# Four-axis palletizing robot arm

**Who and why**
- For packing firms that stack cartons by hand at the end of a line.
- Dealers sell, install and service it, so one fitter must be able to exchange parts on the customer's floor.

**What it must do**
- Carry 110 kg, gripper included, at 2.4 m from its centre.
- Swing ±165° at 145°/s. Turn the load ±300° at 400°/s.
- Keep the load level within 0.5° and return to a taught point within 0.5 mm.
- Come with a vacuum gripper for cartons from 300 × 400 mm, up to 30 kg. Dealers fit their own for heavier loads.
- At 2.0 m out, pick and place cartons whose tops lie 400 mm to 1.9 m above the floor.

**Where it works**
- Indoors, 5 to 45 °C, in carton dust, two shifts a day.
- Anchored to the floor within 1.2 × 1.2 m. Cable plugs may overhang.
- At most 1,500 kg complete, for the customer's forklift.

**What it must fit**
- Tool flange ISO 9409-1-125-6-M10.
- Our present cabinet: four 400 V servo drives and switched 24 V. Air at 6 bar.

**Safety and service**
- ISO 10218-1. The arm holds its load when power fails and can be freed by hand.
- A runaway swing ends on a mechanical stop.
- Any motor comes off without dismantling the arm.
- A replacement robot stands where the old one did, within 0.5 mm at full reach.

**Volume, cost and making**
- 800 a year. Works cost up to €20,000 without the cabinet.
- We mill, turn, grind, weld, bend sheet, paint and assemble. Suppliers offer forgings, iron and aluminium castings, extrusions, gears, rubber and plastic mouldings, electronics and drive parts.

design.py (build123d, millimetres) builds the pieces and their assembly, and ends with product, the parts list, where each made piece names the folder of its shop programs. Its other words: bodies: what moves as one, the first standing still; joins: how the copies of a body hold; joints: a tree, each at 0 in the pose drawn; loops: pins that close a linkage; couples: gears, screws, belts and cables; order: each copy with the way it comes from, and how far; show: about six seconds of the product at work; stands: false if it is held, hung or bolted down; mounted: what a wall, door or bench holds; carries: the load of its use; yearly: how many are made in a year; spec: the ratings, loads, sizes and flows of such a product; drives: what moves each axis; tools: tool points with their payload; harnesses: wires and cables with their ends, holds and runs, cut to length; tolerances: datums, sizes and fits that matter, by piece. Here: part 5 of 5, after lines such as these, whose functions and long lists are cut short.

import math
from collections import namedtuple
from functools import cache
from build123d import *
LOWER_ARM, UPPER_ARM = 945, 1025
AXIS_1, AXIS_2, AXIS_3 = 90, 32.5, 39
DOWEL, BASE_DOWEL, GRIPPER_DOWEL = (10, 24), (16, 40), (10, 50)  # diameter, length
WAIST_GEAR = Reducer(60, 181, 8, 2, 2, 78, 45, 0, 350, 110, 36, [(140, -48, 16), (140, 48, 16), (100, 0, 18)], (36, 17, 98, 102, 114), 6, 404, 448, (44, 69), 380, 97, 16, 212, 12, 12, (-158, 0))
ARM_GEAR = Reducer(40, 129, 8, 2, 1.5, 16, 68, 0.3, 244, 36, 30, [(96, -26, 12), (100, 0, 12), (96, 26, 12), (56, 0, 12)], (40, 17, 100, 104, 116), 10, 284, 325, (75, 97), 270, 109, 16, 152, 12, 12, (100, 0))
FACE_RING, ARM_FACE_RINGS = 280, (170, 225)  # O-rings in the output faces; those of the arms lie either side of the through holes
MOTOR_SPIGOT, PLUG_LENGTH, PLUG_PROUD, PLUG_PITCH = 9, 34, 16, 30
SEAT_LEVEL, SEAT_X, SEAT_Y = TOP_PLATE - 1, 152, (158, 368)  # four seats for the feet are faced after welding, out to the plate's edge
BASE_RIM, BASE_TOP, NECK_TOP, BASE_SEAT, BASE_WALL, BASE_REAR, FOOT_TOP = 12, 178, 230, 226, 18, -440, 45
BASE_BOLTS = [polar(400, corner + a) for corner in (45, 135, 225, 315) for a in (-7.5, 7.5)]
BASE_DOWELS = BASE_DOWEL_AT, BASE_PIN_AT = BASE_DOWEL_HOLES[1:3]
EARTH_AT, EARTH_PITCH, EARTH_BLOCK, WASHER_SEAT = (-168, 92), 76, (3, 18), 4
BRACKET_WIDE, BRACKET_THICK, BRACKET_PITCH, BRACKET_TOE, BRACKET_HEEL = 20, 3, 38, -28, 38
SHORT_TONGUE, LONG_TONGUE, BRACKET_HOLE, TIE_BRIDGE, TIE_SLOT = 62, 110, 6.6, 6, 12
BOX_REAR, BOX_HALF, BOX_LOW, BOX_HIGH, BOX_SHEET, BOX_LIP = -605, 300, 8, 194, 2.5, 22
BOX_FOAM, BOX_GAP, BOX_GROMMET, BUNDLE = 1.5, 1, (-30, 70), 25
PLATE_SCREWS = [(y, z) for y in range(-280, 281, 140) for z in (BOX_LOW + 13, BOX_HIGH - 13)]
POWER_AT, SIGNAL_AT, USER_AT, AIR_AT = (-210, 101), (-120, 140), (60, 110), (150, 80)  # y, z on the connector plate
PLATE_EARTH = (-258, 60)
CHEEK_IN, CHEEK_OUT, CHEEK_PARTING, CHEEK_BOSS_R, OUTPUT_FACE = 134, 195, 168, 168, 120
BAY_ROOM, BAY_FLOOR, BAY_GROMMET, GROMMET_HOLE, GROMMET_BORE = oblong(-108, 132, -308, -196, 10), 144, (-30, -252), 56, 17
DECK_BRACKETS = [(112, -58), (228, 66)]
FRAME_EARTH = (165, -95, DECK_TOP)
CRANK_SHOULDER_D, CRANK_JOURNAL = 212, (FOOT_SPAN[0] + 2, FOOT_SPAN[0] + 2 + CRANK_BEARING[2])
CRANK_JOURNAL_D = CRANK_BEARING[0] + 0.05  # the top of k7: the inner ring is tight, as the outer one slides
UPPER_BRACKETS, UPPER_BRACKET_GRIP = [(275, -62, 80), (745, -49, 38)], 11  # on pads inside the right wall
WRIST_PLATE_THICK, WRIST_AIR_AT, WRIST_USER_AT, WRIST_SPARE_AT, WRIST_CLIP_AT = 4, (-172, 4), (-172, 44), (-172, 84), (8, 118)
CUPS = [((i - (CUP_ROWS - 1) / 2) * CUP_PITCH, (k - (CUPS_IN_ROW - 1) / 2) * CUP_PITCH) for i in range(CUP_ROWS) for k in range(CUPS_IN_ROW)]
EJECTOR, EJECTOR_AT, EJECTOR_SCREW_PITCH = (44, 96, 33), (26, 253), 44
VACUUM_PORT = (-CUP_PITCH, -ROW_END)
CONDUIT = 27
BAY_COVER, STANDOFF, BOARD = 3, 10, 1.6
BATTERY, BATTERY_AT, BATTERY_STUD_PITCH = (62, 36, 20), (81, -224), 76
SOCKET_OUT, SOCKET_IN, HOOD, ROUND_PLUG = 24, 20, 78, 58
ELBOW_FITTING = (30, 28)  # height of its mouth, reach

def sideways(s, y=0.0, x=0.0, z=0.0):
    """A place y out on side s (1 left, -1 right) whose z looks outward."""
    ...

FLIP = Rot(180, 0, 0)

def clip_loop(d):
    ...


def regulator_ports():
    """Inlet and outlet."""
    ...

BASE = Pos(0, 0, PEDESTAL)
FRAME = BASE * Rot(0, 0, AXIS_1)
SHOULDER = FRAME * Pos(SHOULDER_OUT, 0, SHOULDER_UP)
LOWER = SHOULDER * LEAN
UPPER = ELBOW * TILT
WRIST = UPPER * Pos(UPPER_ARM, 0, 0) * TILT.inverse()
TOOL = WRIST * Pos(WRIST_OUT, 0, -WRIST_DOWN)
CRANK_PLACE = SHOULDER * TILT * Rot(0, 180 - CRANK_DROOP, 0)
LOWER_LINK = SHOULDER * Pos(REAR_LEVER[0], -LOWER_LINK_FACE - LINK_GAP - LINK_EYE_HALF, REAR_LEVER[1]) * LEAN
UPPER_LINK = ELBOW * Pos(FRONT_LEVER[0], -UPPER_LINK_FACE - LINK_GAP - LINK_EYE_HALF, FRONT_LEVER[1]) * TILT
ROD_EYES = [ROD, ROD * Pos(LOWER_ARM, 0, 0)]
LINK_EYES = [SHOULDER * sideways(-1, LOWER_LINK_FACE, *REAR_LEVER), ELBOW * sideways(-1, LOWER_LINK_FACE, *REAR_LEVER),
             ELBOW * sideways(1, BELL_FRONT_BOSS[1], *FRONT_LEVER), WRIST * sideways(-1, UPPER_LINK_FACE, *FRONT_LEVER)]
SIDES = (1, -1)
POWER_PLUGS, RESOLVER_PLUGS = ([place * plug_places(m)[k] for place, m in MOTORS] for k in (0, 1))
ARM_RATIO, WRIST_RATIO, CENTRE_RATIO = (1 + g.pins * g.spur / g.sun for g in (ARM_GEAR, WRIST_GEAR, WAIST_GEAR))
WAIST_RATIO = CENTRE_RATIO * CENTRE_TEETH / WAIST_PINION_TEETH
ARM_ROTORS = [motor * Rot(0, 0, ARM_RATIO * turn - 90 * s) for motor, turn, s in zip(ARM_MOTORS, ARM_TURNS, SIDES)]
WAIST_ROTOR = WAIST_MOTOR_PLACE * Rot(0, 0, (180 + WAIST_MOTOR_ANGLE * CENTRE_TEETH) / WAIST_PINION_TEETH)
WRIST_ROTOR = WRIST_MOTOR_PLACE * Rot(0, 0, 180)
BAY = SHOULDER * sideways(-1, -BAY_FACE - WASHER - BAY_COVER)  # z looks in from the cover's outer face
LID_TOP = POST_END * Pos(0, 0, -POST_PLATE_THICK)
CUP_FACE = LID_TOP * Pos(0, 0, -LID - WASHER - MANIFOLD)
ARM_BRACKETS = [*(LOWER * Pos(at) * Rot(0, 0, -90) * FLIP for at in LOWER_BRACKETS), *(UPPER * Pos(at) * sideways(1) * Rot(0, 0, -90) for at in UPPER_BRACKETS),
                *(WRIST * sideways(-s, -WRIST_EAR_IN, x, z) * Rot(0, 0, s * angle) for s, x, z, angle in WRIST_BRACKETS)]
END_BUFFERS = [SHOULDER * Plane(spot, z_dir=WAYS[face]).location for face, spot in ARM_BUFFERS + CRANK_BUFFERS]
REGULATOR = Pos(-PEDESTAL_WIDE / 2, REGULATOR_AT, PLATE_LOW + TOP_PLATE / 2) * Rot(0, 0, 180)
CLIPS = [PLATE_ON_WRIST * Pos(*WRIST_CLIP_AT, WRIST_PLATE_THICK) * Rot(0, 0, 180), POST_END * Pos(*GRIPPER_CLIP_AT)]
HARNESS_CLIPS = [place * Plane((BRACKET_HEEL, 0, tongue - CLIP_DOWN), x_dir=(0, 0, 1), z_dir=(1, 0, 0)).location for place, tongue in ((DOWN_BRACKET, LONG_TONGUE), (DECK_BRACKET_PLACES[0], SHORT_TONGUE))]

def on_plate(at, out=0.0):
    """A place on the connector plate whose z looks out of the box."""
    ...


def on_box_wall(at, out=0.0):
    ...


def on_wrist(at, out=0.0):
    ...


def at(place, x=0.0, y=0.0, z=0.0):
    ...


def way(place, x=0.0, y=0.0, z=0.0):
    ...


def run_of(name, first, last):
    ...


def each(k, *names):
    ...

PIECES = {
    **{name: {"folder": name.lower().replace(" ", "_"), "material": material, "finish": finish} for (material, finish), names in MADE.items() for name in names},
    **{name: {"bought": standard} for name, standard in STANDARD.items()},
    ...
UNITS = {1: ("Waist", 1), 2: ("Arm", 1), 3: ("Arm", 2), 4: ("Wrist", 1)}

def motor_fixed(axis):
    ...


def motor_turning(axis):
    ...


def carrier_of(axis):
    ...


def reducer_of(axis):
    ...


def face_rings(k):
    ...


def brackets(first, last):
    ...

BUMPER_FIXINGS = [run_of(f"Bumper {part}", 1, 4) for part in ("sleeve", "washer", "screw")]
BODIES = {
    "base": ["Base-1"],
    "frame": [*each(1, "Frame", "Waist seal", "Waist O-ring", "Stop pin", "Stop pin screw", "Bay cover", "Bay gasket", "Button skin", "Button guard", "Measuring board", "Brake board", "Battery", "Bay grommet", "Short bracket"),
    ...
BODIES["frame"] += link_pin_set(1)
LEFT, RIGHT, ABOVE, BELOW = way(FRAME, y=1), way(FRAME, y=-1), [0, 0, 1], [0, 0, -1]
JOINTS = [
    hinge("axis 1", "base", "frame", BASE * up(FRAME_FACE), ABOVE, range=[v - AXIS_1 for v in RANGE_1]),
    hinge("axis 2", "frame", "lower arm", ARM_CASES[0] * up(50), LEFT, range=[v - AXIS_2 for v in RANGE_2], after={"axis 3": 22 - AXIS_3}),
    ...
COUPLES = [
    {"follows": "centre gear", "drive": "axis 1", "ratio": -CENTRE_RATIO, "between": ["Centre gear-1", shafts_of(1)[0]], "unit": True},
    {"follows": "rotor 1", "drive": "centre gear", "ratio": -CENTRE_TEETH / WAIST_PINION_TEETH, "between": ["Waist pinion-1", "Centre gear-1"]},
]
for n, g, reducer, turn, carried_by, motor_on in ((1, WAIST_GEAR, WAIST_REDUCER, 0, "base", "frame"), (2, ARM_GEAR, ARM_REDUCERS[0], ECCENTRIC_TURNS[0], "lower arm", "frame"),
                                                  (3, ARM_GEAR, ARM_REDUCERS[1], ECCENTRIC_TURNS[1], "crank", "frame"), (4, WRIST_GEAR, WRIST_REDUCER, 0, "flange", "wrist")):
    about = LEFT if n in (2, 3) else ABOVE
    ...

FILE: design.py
# The cable tube goes in with retaining compound, which keeps the waist's oil out of the base
PRESSED = {
    "Pedestal plate-1": each(1, "Base dowel", "Base diamond pin"), "Cable tube-1": run_of("Tube bush", 1, 2), "Long bracket-1": ["Harness clip nut-1"], "Short bracket-1": ["Harness clip nut-2"],
    **{carrier_of(axis): [f"Reducer dowel-{axis}"] for axis in (2, 3, 4)},
    "Base-1": each(1, "Cable tube", "Blanking plug"), carrier_of(1): each(1, "Centre bearing outer ring", "Reducer dowel"), "Centre gear-1": run_of("Centre bearing inner ring", 1, 2),
    "Frame-1": ["Blanking plug-2", "Waist seal-1", "Link pin-1"], "Bay cover-1": run_of("Standoff", 1, 8) + run_of("Battery stud", 1, 2),
    "Box frame-1": run_of("Box nut", 1, len(PLATE_SCREWS)), "Connector plate-1": [*run_of("Socket nut", 1, 4), "Earth stud-1"], "Wrist plate-1": ["Wrist clip nut-1"], **{f"Arm bracket-{k}": brackets(k, k)[1:] for k in range(1, 7)},
    "Lower arm-1": [*each(1, "Elbow cap", "Ear seal"), *run_of("Elbow bearing cup", 1, 2), *run_of("Elbow seal", 1, 2)],
    "Crank-1": ["Crank bearing inner ring-1", "Rod pin-1"], "Parallel rod-1": BODIES["parallel rod"][1:], "Lower link-1": BODIES["lower link"][1:], "Upper link-1": BODIES["upper link"][1:],
    "Upper arm-1": ["Left elbow shaft-1", "Right elbow shaft-1", "Rod pin-2", *run_of("Pivot bearing cup", 5, 6), *run_of("Pivot seal", 5, 6)],
    "Bell crank-1": ["Bell seal-1", "Bell cap-1", *run_of("Bell bearing cup", 1, 2), *run_of("Link pin", 2, 3)],
    "Wrist housing-1": ["Wrist shaft-1", "Link pin-4", *run_of("Pivot cap", 5, 6)], "Gripper post-1": ["Tool dowel-1", *run_of("Gripper dowel", 1, 2)],
    "Left elbow shaft-1": ["Elbow bearing cone-1"], "Right elbow shaft-1": ["Elbow bearing cone-2", *run_of("Bell bearing cone", 1, 2)],
    **{f"Link pin-{k}": run_of("Link bearing cone", 2 * k - 1, 2 * k) for k in range(1, 5)},
    **{pin: run_of("Pivot bearing cone", 2 * k - 1, 2 * k) for k, pin in enumerate(("Rod pin-1", "Rod pin-2", "Wrist shaft-1"), 1)},
}
# MIG fillet welds
WELDS = [pair for k in range(1, 5) for pair in (
    each(k, "Pedestal foot", "Pedestal leg"), [f"Pedestal leg-{k}", "Pedestal plate-1"], [f"Pedestal rail-{k}", "Pedestal plate-1"],
    *([f"Pedestal rail-{k + level}", f"Pedestal leg-{leg}"] for level in (0, 4) for leg in (k, (k - 2) % 4 + 1)),
    *([f"Pedestal brace-{2 * k - 1 + i}", other] for i in (0, 1) for other in (f"Pedestal rail-{k % 4 + 1}", f"Pedestal leg-{(k - 1 + i) % 4 + 1}")))]
WELDS += [["Box frame-1", "Connector box-1"], *([panel, other] for panel in run_of("Box panel", 1, 2) for other in each(1, "Connector box", "Box frame"))]
JOINS = [*([copy, host, "press"] for host, copies in PRESSED.items() for copy in copies), *([*pair, "weld"] for pair in WELDS),
         ["Button skin-1", "Bay cover-1", "glue"], ["Bay grommet-1", "Frame-1", "snap"], ["Box grommet-1", "Connector box-1", "snap"],
         ["Power plug-1", "Power socket-1", "press"]]  # pushed on, then locked by two levers


def put(copies, side=None, travel=150, **more):
    return {"put": [copies] if isinstance(copies, str) else copies, **({"from": side, "travel": travel} if side else {}), **more}


def in_turn(copies, side, travel=150):
    return [put(copy, side, travel) for copy in copies]


def group(name, *steps):
    return {"group": name, "steps": list(steps)}


def motor_groups(axis):
    (rotor, gear_copy, screw, key), place = motor_turning(axis), [WAIST_ROTOR, *ARM_ROTORS, WRIST_ROTOR][axis - 1]
    return [group(f"pinion {axis}", put(gear_copy), put(key, way(place, x=1), 20)),
            group(f"motor {axis}", put([*motor_fixed(axis), rotor]), *in_turn(["Wrist motor O-ring-1" if axis == 4 else f"Motor O-ring-{axis}", f"@pinion {axis}", screw], way(place, z=-1)))]


def bearing(name, k):
    return each(k, f"{name} bearing cup", f"{name} bearing cone")


def link_eye_steps(k):
    return in_turn([bearing("Link", 2 * k - 1), f"Link seal-{k}"], way(LINK_EYES[k - 1], z=-1), 40)


def link_closing_steps(k):
    return in_turn([f"Link spacer-{k}", bearing("Link", 2 * k), *each(k, "Link nut", "Pivot cap")], way(LINK_EYES[k - 1], z=1), 40)


def link_pin_steps(k):
    return [put(f"Link pin-{k}", way(LINK_EYES[k - 1], z=1), 50), *in_turn(each(k, "Pin washer", "Pin screw"), way(LINK_EYES[k - 1], z=-1), 60)]


def pivot_steps(k, spacer):
    return in_turn([bearing("Pivot", 2 * k - 1), f"Pivot seal-{2 * k - 1}"], LEFT) + in_turn([spacer, bearing("Pivot", 2 * k), f"Pivot seal-{2 * k}"], RIGHT)


def clip_bracket(k, bracket):
    out, back = (way(HARNESS_CLIPS[k - 1], z=s) for s in SIDES)
    return group(f"clip bracket {k}", put(bracket), put(f"Harness clip nut-{k}", back, 80), *in_turn(each(k, "Harness clip", "Harness clip screw"), out, 40))


REAR, FORWARD, INTO_BOX = [-1, 0, 0], way(FRAME, x=1), [1, 0, 0]
PLUGS = {**{f"motor{n}": (f"Large motor plug-{n}", POWER_PLUGS[n - 1], "M23 6") for n in UNITS}, **{f"resolver{n}": (f"Small motor plug-{n}", RESOLVER_PLUGS[n - 1], "M17 9") for n in UNITS}}
ORDER = [
    group("pedestal", put("Pedestal plate-1"), put(run_of("Pedestal leg", 1, 4), BELOW), put(run_of("Pedestal rail", 1, 4), BELOW, 900), put(run_of("Pedestal brace", 1, 8), BELOW, 900),
          put(run_of("Pedestal rail", 5, 8), BELOW, 300), put(run_of("Pedestal foot", 1, 4), BELOW), put(each(1, "Base dowel", "Base diamond pin"), ABOVE)),
    clip_bracket(1, "Long bracket-1"), clip_bracket(2, "Short bracket-1"),
    *(step for axis in UNITS for step in motor_groups(axis)),
    *(group(f"bracket {k}", put(f"Arm bracket-{k}"), put(brackets(k, k)[1:], way(place, z=1), 70)) for k, place in enumerate(ARM_BRACKETS, 1)),
    # Both bearings are pressed onto the centre gear on the bench, where an anvil backs it
    group("centre gear", put("Centre gear-1"), *(put(each(k, "Centre bearing outer ring", "Centre bearing inner ring"), side) for k, side in ((1, BELOW), (2, ABOVE)))),
    group("waist reducer", put(reducer_of(1)), *in_turn(["@centre gear", "Waist O-ring-1"], ABOVE), put(each(1, "Large O-ring", "Reducer dowel"), BELOW, 30)),
    group("frame", put("Frame-1"), *in_turn(["@waist reducer", run_of("Waist case screw", 1, 16), "Stop pin-1", "Stop pin screw-1"], BELOW, 200),
          *in_turn([["Waist seal-1", "Oil plug-1", "Long bracket-2", "Earth washer-2"], "@clip bracket 2", [*run_of("Bracket screw", 3, 6), "Earth screw-3"]], ABOVE, 60), put("Blanking plug-2", LEFT, 40),
          *(put(f"End buffer-{k}", way(place, z=1), 25) for k, place in enumerate(END_BUFFERS, 1)), *link_pin_steps(1)),
    group("base", put("Base-1"), put(each(1, "Cable tube", "Blanking plug"), ABOVE), put("Drain coupling-1", [1, 0, 0]), put("@frame", ABOVE, 250), put("Tube bush-2", ABOVE),
          *in_turn([run_of("Waist carrier screw", 1, 18), "Tube bush-1", "@clip bracket 1", run_of("Bracket screw", 1, 2)], BELOW, 260)),
    put("@pedestal"), put("@base", ABOVE),
    *(put(copy, path=[[0, 0, 150], [round(x), round(y), 0]]) for k, (x, y) in enumerate(BASE_BOLTS, 1) for copy in each(k, "Base washer", "Base bolt")),
    put("Eye bolt-1", ABOVE), *in_turn(["@motor 1", run_of("Motor screw", 1, 4)], ABOVE, 280),
    group("box frame", put("Box frame-1"), put(PRESSED["Box frame-1"], INTO_BOX, 30)),
    group("connector box", put("Connector box-1"), put("Box panel-1", BELOW), put("Box panel-2", ABOVE), put("@box frame", REAR)),

    *in_turn(["@connector box", run_of("Box screw", 1, 4), "Earth block-1", run_of("Earth screw", 1, 2), "Filter regulator-1", run_of("Regulator screw", 1, 2)], REAR, 200),

    group("lower arm", put("Lower arm-1"),
          *(put(f"@bracket {k}", path=[way(LOWER, z=-drop), way(LOWER, y=160)]) for k, drop in ((1, 33), (2, 22))),
          *in_turn([run_of("Arm bracket screw", 1, 4), [*run_of("Bumper", 1, 2), "Tail buffer-1"], *BUMPER_FIXINGS], way(LOWER, z=1), 60),
          put("Elbow seal-1", LEFT), *in_turn(["Elbow seal-2", each(1, "Crank bearing outer ring", "Crank bearing inner ring"), "Crank-1"], RIGHT, 260)),
    put("@lower arm", ABOVE, 400),
    *(group(f"reducer {axis}", put(reducer_of(axis)), put([*each(axis, "Large O-ring", "Reducer dowel"), *face_rings(axis - 1)], inner), put(f"Cover O-ring-{axis - 1}", outer)) for axis, outer, inner in ((2, LEFT, RIGHT), (3, RIGHT, LEFT))),
    put("@reducer 2", LEFT), *in_turn([run_of("Lower arm screw", 1, 18), "@reducer 3", run_of("Crank screw", 1, 9)], RIGHT, 350),
    *(step for k, side in ((1, LEFT), (2, RIGHT)) for step in in_turn(
        [f"Gearbox cover-{k}", run_of("Cover screw", 16 * k - 15, 16 * k), [*each(k + 1, "Oil plug", "Drain coupling"), f"Oil plug-{k + 5}"], f"@motor {k + 1}", run_of("Motor screw", 4 * k + 1, 4 * k + 4)], side, 340)),

    group("upper arm", put("Upper arm-1"),
          *(put(f"@bracket {k}", path=[way(UPPER, y=-SHORT_TONGUE / 2 - y), way(UPPER, opening - x, 0, level - z), way(UPPER, z=out)])
            for k, (x, y, z), (opening, level, out) in zip((3, 4), UPPER_BRACKETS, ((150, 80, -200), (760, 36, 120)))),
          put(run_of("Arm bracket screw", 5, 8), RIGHT, 40), *pivot_steps(3, "Wrist spacer-1")),
    put("@upper arm", way(UPPER, z=1), 250),
    *in_turn(["Left elbow shaft-1", "Left elbow screw-1", bearing("Elbow", 1), "Elbow nut-1", "Elbow cap-1"], LEFT),
    *in_turn(["Right elbow shaft-1", "Right elbow screw-1", bearing("Elbow", 2), "Elbow nut-2", "Ear seal-1"], RIGHT, 220),
    group("parallel rod", put("Parallel rod-1"), *pivot_steps(1, "Rod spacer-1"), *pivot_steps(2, "Rod spacer-2")), put("@parallel rod", way(CRANK_PLACE, x=1)),
    # The sleeves go in first, and back the far cones while pins and shaft are drawn in
    put(run_of("Rod sleeve", 1, 2), RIGHT, 50), put(run_of("Rod pin", 1, 2), LEFT), *in_turn([run_of("Pin washer", 5, 6), run_of("Pin screw", 5, 6)], RIGHT, 50),

    group("wrist reducer", put(reducer_of(4)), put("Wrist reducer O-ring-1", ABOVE), put("Reducer dowel-4", BELOW)),
    group("wrist plate", put("Wrist plate-1"), put("Wrist clip nut-1", way(FRAME, x=-1)), put([*each(2, "Tool socket", "Air bulkhead"), "Panel blank-1"], FORWARD), put(run_of("Panel nut", 3, 5), way(FRAME, x=-1))),
    group("wrist", put("Wrist housing-1"), *in_turn(["@wrist reducer", run_of("Wrist case screw", 1, 12), "Turning disc-1", run_of("Disc screw", 1, 6), "Oil plug-5"], BELOW),
          *in_turn(["@motor 4", run_of("Wrist motor screw", 1, 4)], ABOVE, 400), *in_turn(["@bracket 5", "@bracket 6"], way(WRIST, x=-1), 200),
          put(run_of("Wrist bracket screw", 1, 2), RIGHT), put(run_of("Wrist bracket screw", 3, 4), LEFT), *link_pin_steps(4),
          *in_turn(["Oil plug-4", "@wrist plate", run_of("Wrist plate screw", 1, 2)], FORWARD)),
    put("@wrist", way(UPPER, x=1), 200), put("Wrist sleeve-1", LEFT), put("Wrist shaft-1", RIGHT, 250), *in_turn(["Wrist nut-1", "Pivot cap-5"], LEFT), put("Pivot cap-6", RIGHT),

    group("upper link", put("Upper link-1"), *link_eye_steps(3), *link_eye_steps(4)),
    group("bell crank", put("Bell crank-1"), *in_turn([bearing("Bell", 1), "Bell seal-1"], LEFT), *link_pin_steps(2), *link_pin_steps(3)),
    group("lower link", put("Lower link-1"), *link_eye_steps(1), *link_eye_steps(2)),
    put("@upper link", RIGHT), *link_closing_steps(4), *in_turn(["@bell crank", "Bell spacer-1", bearing("Bell", 2), "Bell nut-1", "Bell cap-1", "@lower link"], RIGHT),
    *(step for k in (1, 2, 3) for step in link_closing_steps(k)),

    *in_turn(["Gripper post-1", "Tool dowel-1", run_of("Tool screw", 1, 6), run_of("Gripper dowel", 1, 2)], BELOW, 170),
    group("post plate", put("Post plate-1"), *in_turn(["Conduit clip-2", "Gripper clip screw-1"], ABOVE)),
    group("gripper", put("Gripper manifold-1"), put(run_of("Suction cup", 1, len(CUPS)), BELOW),
          *in_turn(["Gripper gasket-1", run_of("Lid washer", 1, 12) + run_of("Post washer", 1, 4), "Gripper lid-1", run_of("Lid screw", 1, 12), each(1, "Vacuum ejector", "Vacuum elbow"), run_of("Ejector screw", 1, 2)], ABOVE)),
    *in_turn(["@post plate", run_of("Post screw", 1, 4), "@gripper"], BELOW), *in_turn([run_of("Post washer", 5, 8), run_of("Gripper screw", 1, 4)], ABOVE, 60),
    *in_turn(each(1, "Conduit clip", "Wrist clip screw", "Tool plug"), FORWARD),
    *(put(copy, way(place, z=1), 30) for copy, place, _ in PLUGS.values()),  # they come with the harness
    put("Bay grommet-1", LEFT, 120), put("Box grommet-1", REAR, 200),

    group("board bay", put("Bay cover-1"), *in_turn([PRESSED["Bay cover-1"], "Button skin-1", "Button guard-1", run_of("Guard screw", 1, 2)], LEFT, 30),
          *in_turn([each(1, "Measuring board", "Brake board", "Battery"), run_of("Board screw", 1, 8) + run_of("Battery nut", 1, 2), "Bay gasket-1", run_of("Bay washer", 1, 6)], RIGHT, 40)),
    *in_turn(["@board bay", run_of("Bay screw", 1, 6)], LEFT, 60),
    group("connector plate", put("Connector plate-1"), put(run_of("Socket nut", 1, 4), INTO_BOX, 200),
          *in_turn([each(1, "Earth stud", "Power socket", "Signal socket", "Tool socket", "Air bulkhead"), run_of("Socket screw", 1, 4)], REAR),
          *in_turn([["Signal socket nut-1", *run_of("Panel nut", 1, 2), "Earth washer-1"], "Earth nut-1"], INTO_BOX, 200)),
    *in_turn(["Box gasket-1", run_of("Box washer", 1, len(PLATE_SCREWS)), "@connector plate", run_of("Connector plate screw", 1, len(PLATE_SCREWS)), ["Power plug-1", "Signal plug-1", "Tool plug-2"]], REAR, 200),
]

# Supplies, all from the controller's cabinet. Its emergency stop opens the motor contactors and both contacts in the brakes' release line:
#   motor phases, 400 V: one inverter for each axis, 10, 12, 12 and 3 A, by the power socket and fine-stranded single cores to each motor
#   brakes, 24 V 2.8 A, switched by the controller: by the power socket to the brake board, which feeds one pair of wires to each motor
#   brake buttons, 24 V 2.8 A, from a 24 V 7 Ah battery when the mains fail, live only while the cabinet's key switch stands at release: by the power socket to the brake board
#   measuring, 24 V 0.2 A: by the signal socket to the measuring board, which reads each resolver and thermistor by a screened cable; 7.2 V battery
#   gripper, 24 V 0.3 A and 6 bar: by the tool socket, and by the regulator and the air bulkhead, through the arms to the ejector's valve and vacuum switch
#   earth: by the power socket's leading PE contact to the earth block on the base, and from there to the connector plate, the frame and each motor
PHASES = [("U", 1, "brown"), ("V", 2, "black"), ("W", 6, "grey")]  # on the M23 plug PE is pin 3, the brake 4 and 5
MOTOR_AMPS, BRAKE_AMPS, MOTOR_MM2 = {1: 10, 2: 12, 3: 12, 4: 3}, {1: 0.8, 2: 0.8, 3: 0.8, 4: 0.4}, {1: 2.5, 2: 4, 3: 4, 4: 0.75}
TOOL_CORES = [[net, str(k), str(k), colour, 0.3] for k, (net, colour) in enumerate((("+24V_TOOL", "brown"), ("VALVE", "white"), ("0V_TOOL", "blue"), ("VACUUM_OK", "black")), 1)]


def end(on, by, place, z=0.0, **more):
    return {"on": on, "by": by, "at": at(place, z=z), "out": way(place, z=1), **more}


def tie(bracket, place, tongue, off):
    """Round the bridge at a tongue's end; the bundle's middle lies off the strip's."""
    return {"tie": bracket, **breakout(place, (BRACKET_HEEL - BRACKET_THICK / 2 + off, 0, tongue - TIE_BRIDGE / 2), (0, 1, 0))}


def clip(copy, place, d):
    x, z = clip_loop(d)
    return {"by": copy, **breakout(place, (x, 0, z), (0, 1, 0))}


def breakout(place, spot, along):
    return {"at": at(place, *spot), "along": way(place, *along)}


def via(place, *spots):
    return [at(place, *spot) for spot in spots]


def sleeved(*run):
    return {"via": list(run), "cover": "sleeve"}


def tied(*run):
    return {"via": list(run), "cover": "ties"}


def hose(start, finish):
    return {"kind": "blue PU hose", "d": 10, "from": start, "to": finish}


def tool_cable(start, finish):
    return {"kind": "4x0.14 robot cable", "d": 3.9, "from": start, "to": finish, "cores": TOOL_CORES}


def motor_wires(n):
    size = f"{MOTOR_MM2[n]} mm2 flex 600 V"
    return [*([f"{phase}{n}", f"power.{3 * n - 3 + k}", f"motor{n}.{pin}", f"{size} {colour}", MOTOR_AMPS[n]] for k, (phase, pin, colour) in enumerate(PHASES, 1)),
            ["PE", f"earth.{n}", f"motor{n}.3", f"{size} green-yellow"],
            *([net, f"brakes.{n + first}", f"motor{n}.{pin}", f"0.5 mm2 flex 600 V {colour}", BRAKE_AMPS[n]] for net, first, pin, colour in ((f"BRAKE{n}", 1, 4, "red"), ("0V_BRAKE", 7, 5, "blue")))]


def resolver_nets(n):
    """Each winding has a twisted pair of its own."""
    return [f"EXC{n}", "GND", f"SIN{n}_P", f"SIN{n}_N", f"COS{n}_P", f"COS{n}_N", f"PTC{n}", "GND"]


def resolver_cable(n):
    """The screen goes to pin 9 at both ends."""
    cores = [[net, str(k), str(k), colour, 0.06] for k, (net, colour) in enumerate(zip(resolver_nets(n), ("white", "brown", "green", "yellow", "grey", "pink", "blue", "red")), 1)]
    return {"kind": "8x0.14 screened robot cable, twisted pairs", "d": 5.4, "from": f"input{n}", "to": f"resolver{n}", "cores": cores}


def floor_line(name, start, y, free, bend, cable):
    """A line that drops behind the pedestal on its way to the cabinet."""
    return {"name": name, "ends": {"robot": start, "cabinet": {"by": "open", "at": [BOX_REAR - 60, y, 30], "out": ABOVE}},
            "runs": [["robot", free, bend, "cabinet"]], "cables": [{**cable, "from": "robot", "to": "cabinet"}]}


EJECTOR_PORTS = [LID_TOP * sideways(-1, EJECTOR[1] / 2 - EJECTOR_AT[1], EJECTOR_AT[0] + x, z) for x, z in ((14, 24), (0, 24), (-14, 24))]
HARNESSES = [
    {"name": "Manipulator", "after": "Small motor plug-4",
     "ends": {
         "power": end("Connector plate-1", "heavy-duty 46", on_plate(POWER_AT) * FLIP, SOCKET_IN, drawn="Power socket-1", amps=16, fitted_in_place=True),
         "signal": end("Connector plate-1", "M23 12", on_plate(SIGNAL_AT) * FLIP, SOCKET_IN, drawn="Signal socket-1"),
         "user": end("Connector plate-1", "M12 4", on_plate(USER_AT) * FLIP, SOCKET_IN, drawn="Tool socket-1"),
         "air": end("Air bulkhead-1", "fitting", on_plate(AIR_AT) * FLIP, SOCKET_IN),
         "wrist_user": end("Wrist plate-1", "M12 4", on_wrist(WRIST_USER_AT) * FLIP, SOCKET_IN, drawn="Tool socket-2"),
         "wrist_air": end("Air bulkhead-2", "fitting", on_wrist(WRIST_AIR_AT) * FLIP, SOCKET_IN),
         "earth": end("Earth block-1", "spring", on_box_wall(EARTH_AT), EARTH_BLOCK[1], row=ABOVE, pitch=7.5),
         "plate_earth": {"on": "Earth stud-1", "by": "ring M6", "at": at(on_plate(PLATE_EARTH, -BOX_SHEET)), "out": ABOVE, "row": INTO_BOX},
         "frame_earth": {"on": "Earth screw-3", "by": "ring M6", "at": at(FRAME, *FRAME_EARTH), "out": LEFT, "row": ABOVE},
         **{name: end("{} motor cover-{}".format(*UNITS[int(name[-1])]), kind, place, PLUG_LENGTH - 8, drawn=copy, keyed="coded insert") for name, (copy, place, kind) in PLUGS.items()},
         **{f"input{n}": {"board": "Measuring board-1", "ref": f"J{n + 1}", "keyed": "numbered sleeves"} for n in UNITS},
         "bus": {"board": "Measuring board-1", "ref": "J1"},
         "brakes": {"board": "Brake board-1", "ref": "J1"}},
     "holds": {
         "base": clip("Harness clip-1", HARNESS_CLIPS[0], BUNDLE),
         "deck": clip("Harness clip-2", HARNESS_CLIPS[1], BUNDLE),
         "shoulder": {"tie": "Long bracket-2", **breakout(FRAME, (DECK_BRACKETS[1][0] - 4, 18, 524), (0.35, 0, 0.94))},
         **{name: tie(f"Arm bracket-{k + 1}", ARM_BRACKETS[k], SHORT_TONGUE, off)
            for k, (name, off) in enumerate((("lower1", 11), ("lower2", 11), ("upper1", -11), ("upper2", -11), ("wrist_right", 10), ("wrist_left", 8)))},
         "left": breakout(FRAME, (52, 152, 522), (-0.7, 1, 0.1)),
         "bay": {"by": "Bay grommet-1", "after": "Bay grommet-1", **breakout(SHOULDER, (BAY_GROMMET[0], BAY_FLOOR, BAY_GROMMET[1]), (0, 1, 0))},
         "box": breakout(BASE, (-522, -120, 84), (0.1, 1, -0.15)),
         "gate": {"by": "Box grommet-1", "after": "Box grommet-1", **breakout(on_box_wall(BOX_GROMMET), (0, 0, 0), (0, 0, 1))},
         "wrist_fork": breakout(WRIST, (150, -170, -105), (0.2, -0.2, 1)),
         "fork1": breakout(FRAME, (62, 262, 600), (0, 0, 1)),
         "fork2": breakout(SHOULDER, (0, 562, -175), (0, 0.4, 1)),
         "fork3": breakout(SHOULDER, (0, -562, -175), (0, -0.4, 1))},
     "runs": [
         tied("power", 125, "box"), ["earth", 85, "box"], ["plate_earth", 250, *via(BASE, (-580, -258, 110), (-520, -215, 135)), "box"], tied("box", 140, "gate"),
         ["signal", 200, "gate"], ["user", 190, "gate"], ["air", 255, "gate"], sleeved("gate", 240, "base"),
         # Clamped untwisted with axis 1 at zero. The 400 mm on the axis take 410 degrees a metre: the cores bear 820, the bus cable 450
         sleeved("base", 790, *via(BASE, (-70, 0, 35), (15, 0, 120), (0, 0, 300), (-5, 0, 410)), *via(FRAME, (10, 0, 490)), "deck"),
         ["deck", 130, "frame_earth"],
         sleeved("deck", 310, *via(FRAME, (160, 5, 500), (176, 50, 510), (145, 85, 518), (100, 100, 520)), "left"),
         sleeved("left", 175, *via(FRAME, (40, 225, 535)), "fork1"),
         sleeved("left", 535, *via(FRAME, (60, 260, 505), (140, 370, 488), (215, 490, 500)), "fork2"),
         sleeved("deck", 685, *via(FRAME, (185, -30, 490), (238, -115, 484), (245, -210, 484), (255, -400, 475), (260, -510, 505)), "fork3"),
         *([f"fork{n}", free, f"{name}{n}"] for n, free in ((1, 105), (2, 77), (3, 77)) for name in ("motor", "resolver")),
         sleeved("deck", 222, *via(FRAME, (178, 20, 482), (208, 66, 476), (228, 118, 488)), "bay"),
         # Long enough to plug in with the cover held a hand's width off
         *(["bay", 280, name] for name in ("input1", "input2", "input3", "input4", "bus")), tied("bay", 280, "brakes"),
         sleeved("deck", 135, "shoulder"),
         sleeved("shoulder", 725, *via(SHOULDER, (-20, 14, -90), (10, 12, 20)), *via(LOWER, (250, -10, -30)), "lower1"),
         sleeved("lower1", 150, "lower2"),
         sleeved("lower2", 850, *via(LOWER, (720, -6, 25), (800, 0, 90)), *via(UPPER, (-85, 0, 0), (-50, -4, 95), (60, -8, 125)), "upper1"),
         sleeved("upper1", 476, "upper2"),
         # The slack for the whole range of axis 3 lies outside the arm's tip
         sleeved("upper2", 598, *via(UPPER, (880, 12, -10), (950, 16, -80)), *via(WRIST, (-30, 22, -100), (70, 18, -92)), "wrist_left"),
         ["wrist_left", 138, "motor4"], ["wrist_left", 138, "resolver4"],
         sleeved("upper2", 545, *via(UPPER, (880, -12, -10), (950, -14, -80)), *via(WRIST, (-30, -10, -90)), "wrist_right"),
         tied("wrist_right", 275, *via(WRIST, (118, -50, -172), (130, -125, -177)), "wrist_fork"),
         ["wrist_fork", 175, "wrist_air"], ["wrist_fork", 220, *via(WRIST, (168, -174, 0)), "wrist_user"]],
     "wires": [*(wire for n in UNITS for wire in motor_wires(n)),
               *(["PE", f"earth.{k}", to, "4 mm2 flex 600 V green-yellow"] for k, to in enumerate(("frame_earth.1", "power.PE", "plate_earth.1"), 5)),
               *([net, f"power.{k}", f"brakes.{pin}", f"0.75 mm2 flex 600 V {colour}", 2.8] for net, k, pin, colour in (("+24V_RELEASE", 40, 1, "red"), ("0V_BRAKE", 43, 7, "blue"), ("+24V_BUTTONS", 46, 6, "orange")))],
     "cables": [*map(resolver_cable, UNITS), tool_cable("user", "wrist_user"), hose("air", "wrist_air"),
                {"kind": "4x0.14 screened robot cable, twisted pairs", "d": 4.4, "from": "signal", "to": "bus",
                 "cores": [[net, str(k), str(k), colour, 0.2] for k, (net, colour) in enumerate((("+24V", "white"), ("GND", "brown"), ("BUS_A", "green"), ("BUS_B", "yellow")), 1)]}]},
    {"name": "Battery lead", "after": "Battery nut-2",
     "ends": {"pack": end("Battery-1", "lead", BAY * Pos(BATTERY_AT[0] - BATTERY[0] / 2, BATTERY_AT[1], BAY_COVER + BATTERY[2] - 4) * Rot(0, -90, 0)), "board": {"board": "Measuring board-1", "ref": "J6"}},
     "runs": [["pack", 55, "board"]], "wires": [["BATTERY", "pack.1", "board.1", "AWG24 red", 0.01], ["GND", "pack.2", "board.2", "AWG24 black", 0.01]]},
    {"name": "Gripper loop",
     "ends": {"air": end("Air bulkhead-2", "fitting", on_wrist(WRIST_AIR_AT), SOCKET_OUT), "user": end("Tool socket-2", "M12 4", on_wrist(WRIST_USER_AT), SOCKET_OUT + ROUND_PLUG, drawn="Tool plug-1"),
              "inlet": end("Vacuum ejector-1", "fitting", EJECTOR_PORTS[0]), "valve": end("Vacuum ejector-1", "M8 4", EJECTOR_PORTS[1])},
     "holds": {name: clip(f"Conduit clip-{k}", CLIPS[k - 1], CONDUIT) for k, name in enumerate(("wrist", "gripper"), 1)},
     "runs": [["air", 300, *via(WRIST, (375, -135, -5), (350, -55, 5)), "wrist"], ["user", 310, *via(WRIST, (410, -130, 35), (360, -55, 25)), "wrist"],
              {"via": ["wrist", 1550, *via(WRIST, (290, -50, 290), (285, -190, 390), (275, -380, 230), (270, -380, -50), (275, -270, -320)), "gripper"], "cover": "conduit 20"},
              ["gripper", 290, *via(LID_TOP, (68, 50, 22)), "inlet"], ["gripper", 265, *via(LID_TOP, (66, 50, 34)), "valve"]],
     "cables": [hose("air", "inlet"), tool_cable("user", "valve")]},
    {"name": "Vacuum hose",
     "ends": {"ejector": end("Vacuum ejector-1", "fitting", EJECTOR_PORTS[2]), "plate": end("Vacuum elbow-1", "fitting", LID_TOP * Pos(*VACUUM_PORT, ELBOW_FITTING[0]) * sideways(1), ELBOW_FITTING[1])},
     "runs": [["ejector", 500, *via(LID_TOP, (0, 130, 26), (-45, 60, 28), (-66, 0, 28)), "plate"]], "cables": [hose("ejector", "plate")]},
    floor_line("Power line", end("Power socket-1", "heavy-duty 46", on_plate(POWER_AT), SOCKET_OUT + HOOD, drawn="Power plug-1", amps=16), -200, 1050, [-815, -200, 800], {"kind": "motor cable, screened", "d": 24, "amps": 12}),
    floor_line("Signal line", end("Signal socket-1", "M23 12", on_plate(SIGNAL_AT), SOCKET_OUT + ROUND_PLUG, drawn="Signal plug-1"), -165, 1035, [-790, -155, 800], {"kind": "signal cable, screened", "d": 10, "amps": 0.1}),
    floor_line("Tool line", end("Tool socket-1", "M12 4", on_plate(USER_AT), SOCKET_OUT + ROUND_PLUG, drawn="Tool plug-2"), -140, 1020, [-760, -110, 780], {"kind": "sensor cable", "d": 6, "amps": 0.3}),
    floor_line("Air line", end("Filter regulator-1", "fitting", REGULATOR * regulator_ports()[0]), 100, 720, [-560, 150, 380], hose("robot", "cabinet")),
    {"name": "Air hose", "ends": {"regulator": end("Filter regulator-1", "fitting", REGULATOR * regulator_ports()[1]), "robot": end("Air bulkhead-1", "fitting", on_plate(AIR_AT), SOCKET_OUT)},
     "runs": [["regulator", 440, [-680, 215, 790], [-710, 170, 880], "robot"]], "cables": [hose("regulator", "robot")]},
]


def pose(a1, a2, a3, a4, seconds):
    return {"move": {"axis 1": a1 - AXIS_1, "axis 2": a2 - AXIS_2, "axis 3": a3 - AXIS_3, "axis 4": a4}, "seconds": seconds}


EFFICIENCY, REDUCER_RATED = 0.8, 3136


def drive(axis, rated, peak, ratio, speed):
    size, k = UNITS[axis]
    return {"joint": f"axis {axis}", "by": each(k, f"{size} motor stator", f"{size} motor rotor"), "rated": int(min(rated * ratio * EFFICIENCY, REDUCER_RATED) / 20) * 20,
            "peak": int(peak * ratio * EFFICIENCY / 20) * 20, "speed": speed, "brake": True}


def clocked(face, pilot, dowel):
    """A link's seat for its reducer, by a point on the face, in the pilot and in the dowel hole. The hole is reamed to a close position from the pilot."""
    return {"general": "ISO 2768-mK", "datums": [face, pilot], "features": [{"at": pilot, "position": 0.05}, {"at": dowel, "size": "H7", "position": 0.05}]}


TOLERANCES = {
    "Base": clocked([0, FACE_RING / 2, BASE_SEAT], [0, WAIST_GEAR.carrier_d / 2, BASE_SEAT + 2], [*WAIST_GEAR.dowel, BASE_SEAT - DOWEL[1] / 4]),
    **{name: clocked([0, s * OUTPUT_FACE, ARM_GEAR.dowel[0]], [0, s * (OUTPUT_FACE + 2), ARM_GEAR.carrier_d / 2], [ARM_GEAR.dowel[0], s * (OUTPUT_FACE - DOWEL[1] / 4), 0])
       for name, s in (("Lower arm", 1), ("Crank", -1))},
}
TOLERANCES["Crank"]["features"].append({"at": [0, sum(CRANK_JOURNAL) / 2, CRANK_JOURNAL_D / 2], "size": "h7"})
# The base's diamond pin bears 0.18 of difference in spacing between plate and base; these positions allow 0.1
PLATE_DOWELS, FOOT_DOWELS = ([[x, y + BASE_DOWEL[0] / 2, z] for x, y in BASE_DOWELS] for z in (SEAT_LEVEL / 2, FOOT_TOP / 2))
TOLERANCES["Base"]["features"] += [{"at": spot, "size": "H7", "position": 0.05} for spot in FOOT_DOWELS]
TOLERANCES["Pedestal plate"] = {"general": "ISO 2768-mK", "datums": [[SEAT_X + 50, SEAT_Y[0] + 50, SEAT_LEVEL], PLATE_DOWELS[0]],
                                "features": [{"at": PLATE_DOWELS[0], "size": "H7"}, {"at": PLATE_DOWELS[1], "size": "H7", "position": 0.1}]}

product = {
    "name": "Four-axis palletizing robot, 110 kg, 2.4 m",
    "yearly": 800,
    "pieces": PIECES,
    "bodies": BODIES,
    "joins": JOINS,
    "joints": JOINTS,
    "loops": [{"between": ["parallel rod", "upper arm"], "at": at(ROD_EYES[1]), "axis": LEFT}, {"between": ["lower link", "bell crank"], "at": at(LOWER_LINK, LOWER_ARM), "axis": LEFT},
              {"between": ["upper link", "wrist"], "at": at(UPPER_LINK, UPPER_ARM), "axis": LEFT}],
    "couples": COUPLES,
    "drives": [drive(1, 17, 45, WAIST_RATIO, 145), drive(2, 23, 50, ARM_RATIO, 110), drive(3, 23, 50, ARM_RATIO, 120), drive(4, 4, 9, WRIST_RATIO, 400)],
    "tools": [{"on": "Turning disc-1", "at": at(TOOL), "payload_kg": 110}],  # with the gripper
    "harnesses": HARNESSES,
    "order": ORDER,
    "tolerances": TOLERANCES,
    "show": [pose(90, 42, 55, 0, 0.9), pose(90, 5, 15, 0, 1), pose(-80, 10, 10, 90, 1.6), pose(-80, 60, 50, 90, 1), pose(-80, 5, 20, 90, 0.9), pose(AXIS_1, AXIS_2, AXIS_3, 0, 1.6)],
    "carries": [{"on": ["Turning disc-1"], "newtons": 1080}],
    "stands": False,  # anchored to the floor, inside the fence of its cell
    "mounted": run_of("Pedestal foot", 1, 4),
    "spec": {"grams": 925000 + 300000 + 15000,  # the robot, and estimates for pedestal and gripper
             "flows": [{"of": "air", "bar": 0.8, "in": at(CUP_FACE, *CUPS[-1], -10), "out": at(LID_TOP, *VACUUM_PORT, ELBOW_FITTING[0]), "bore": 5}],  # 0.8 bar below the room's pressure
             "mates": [["Turning disc-1", "PCD 125"]]},
}
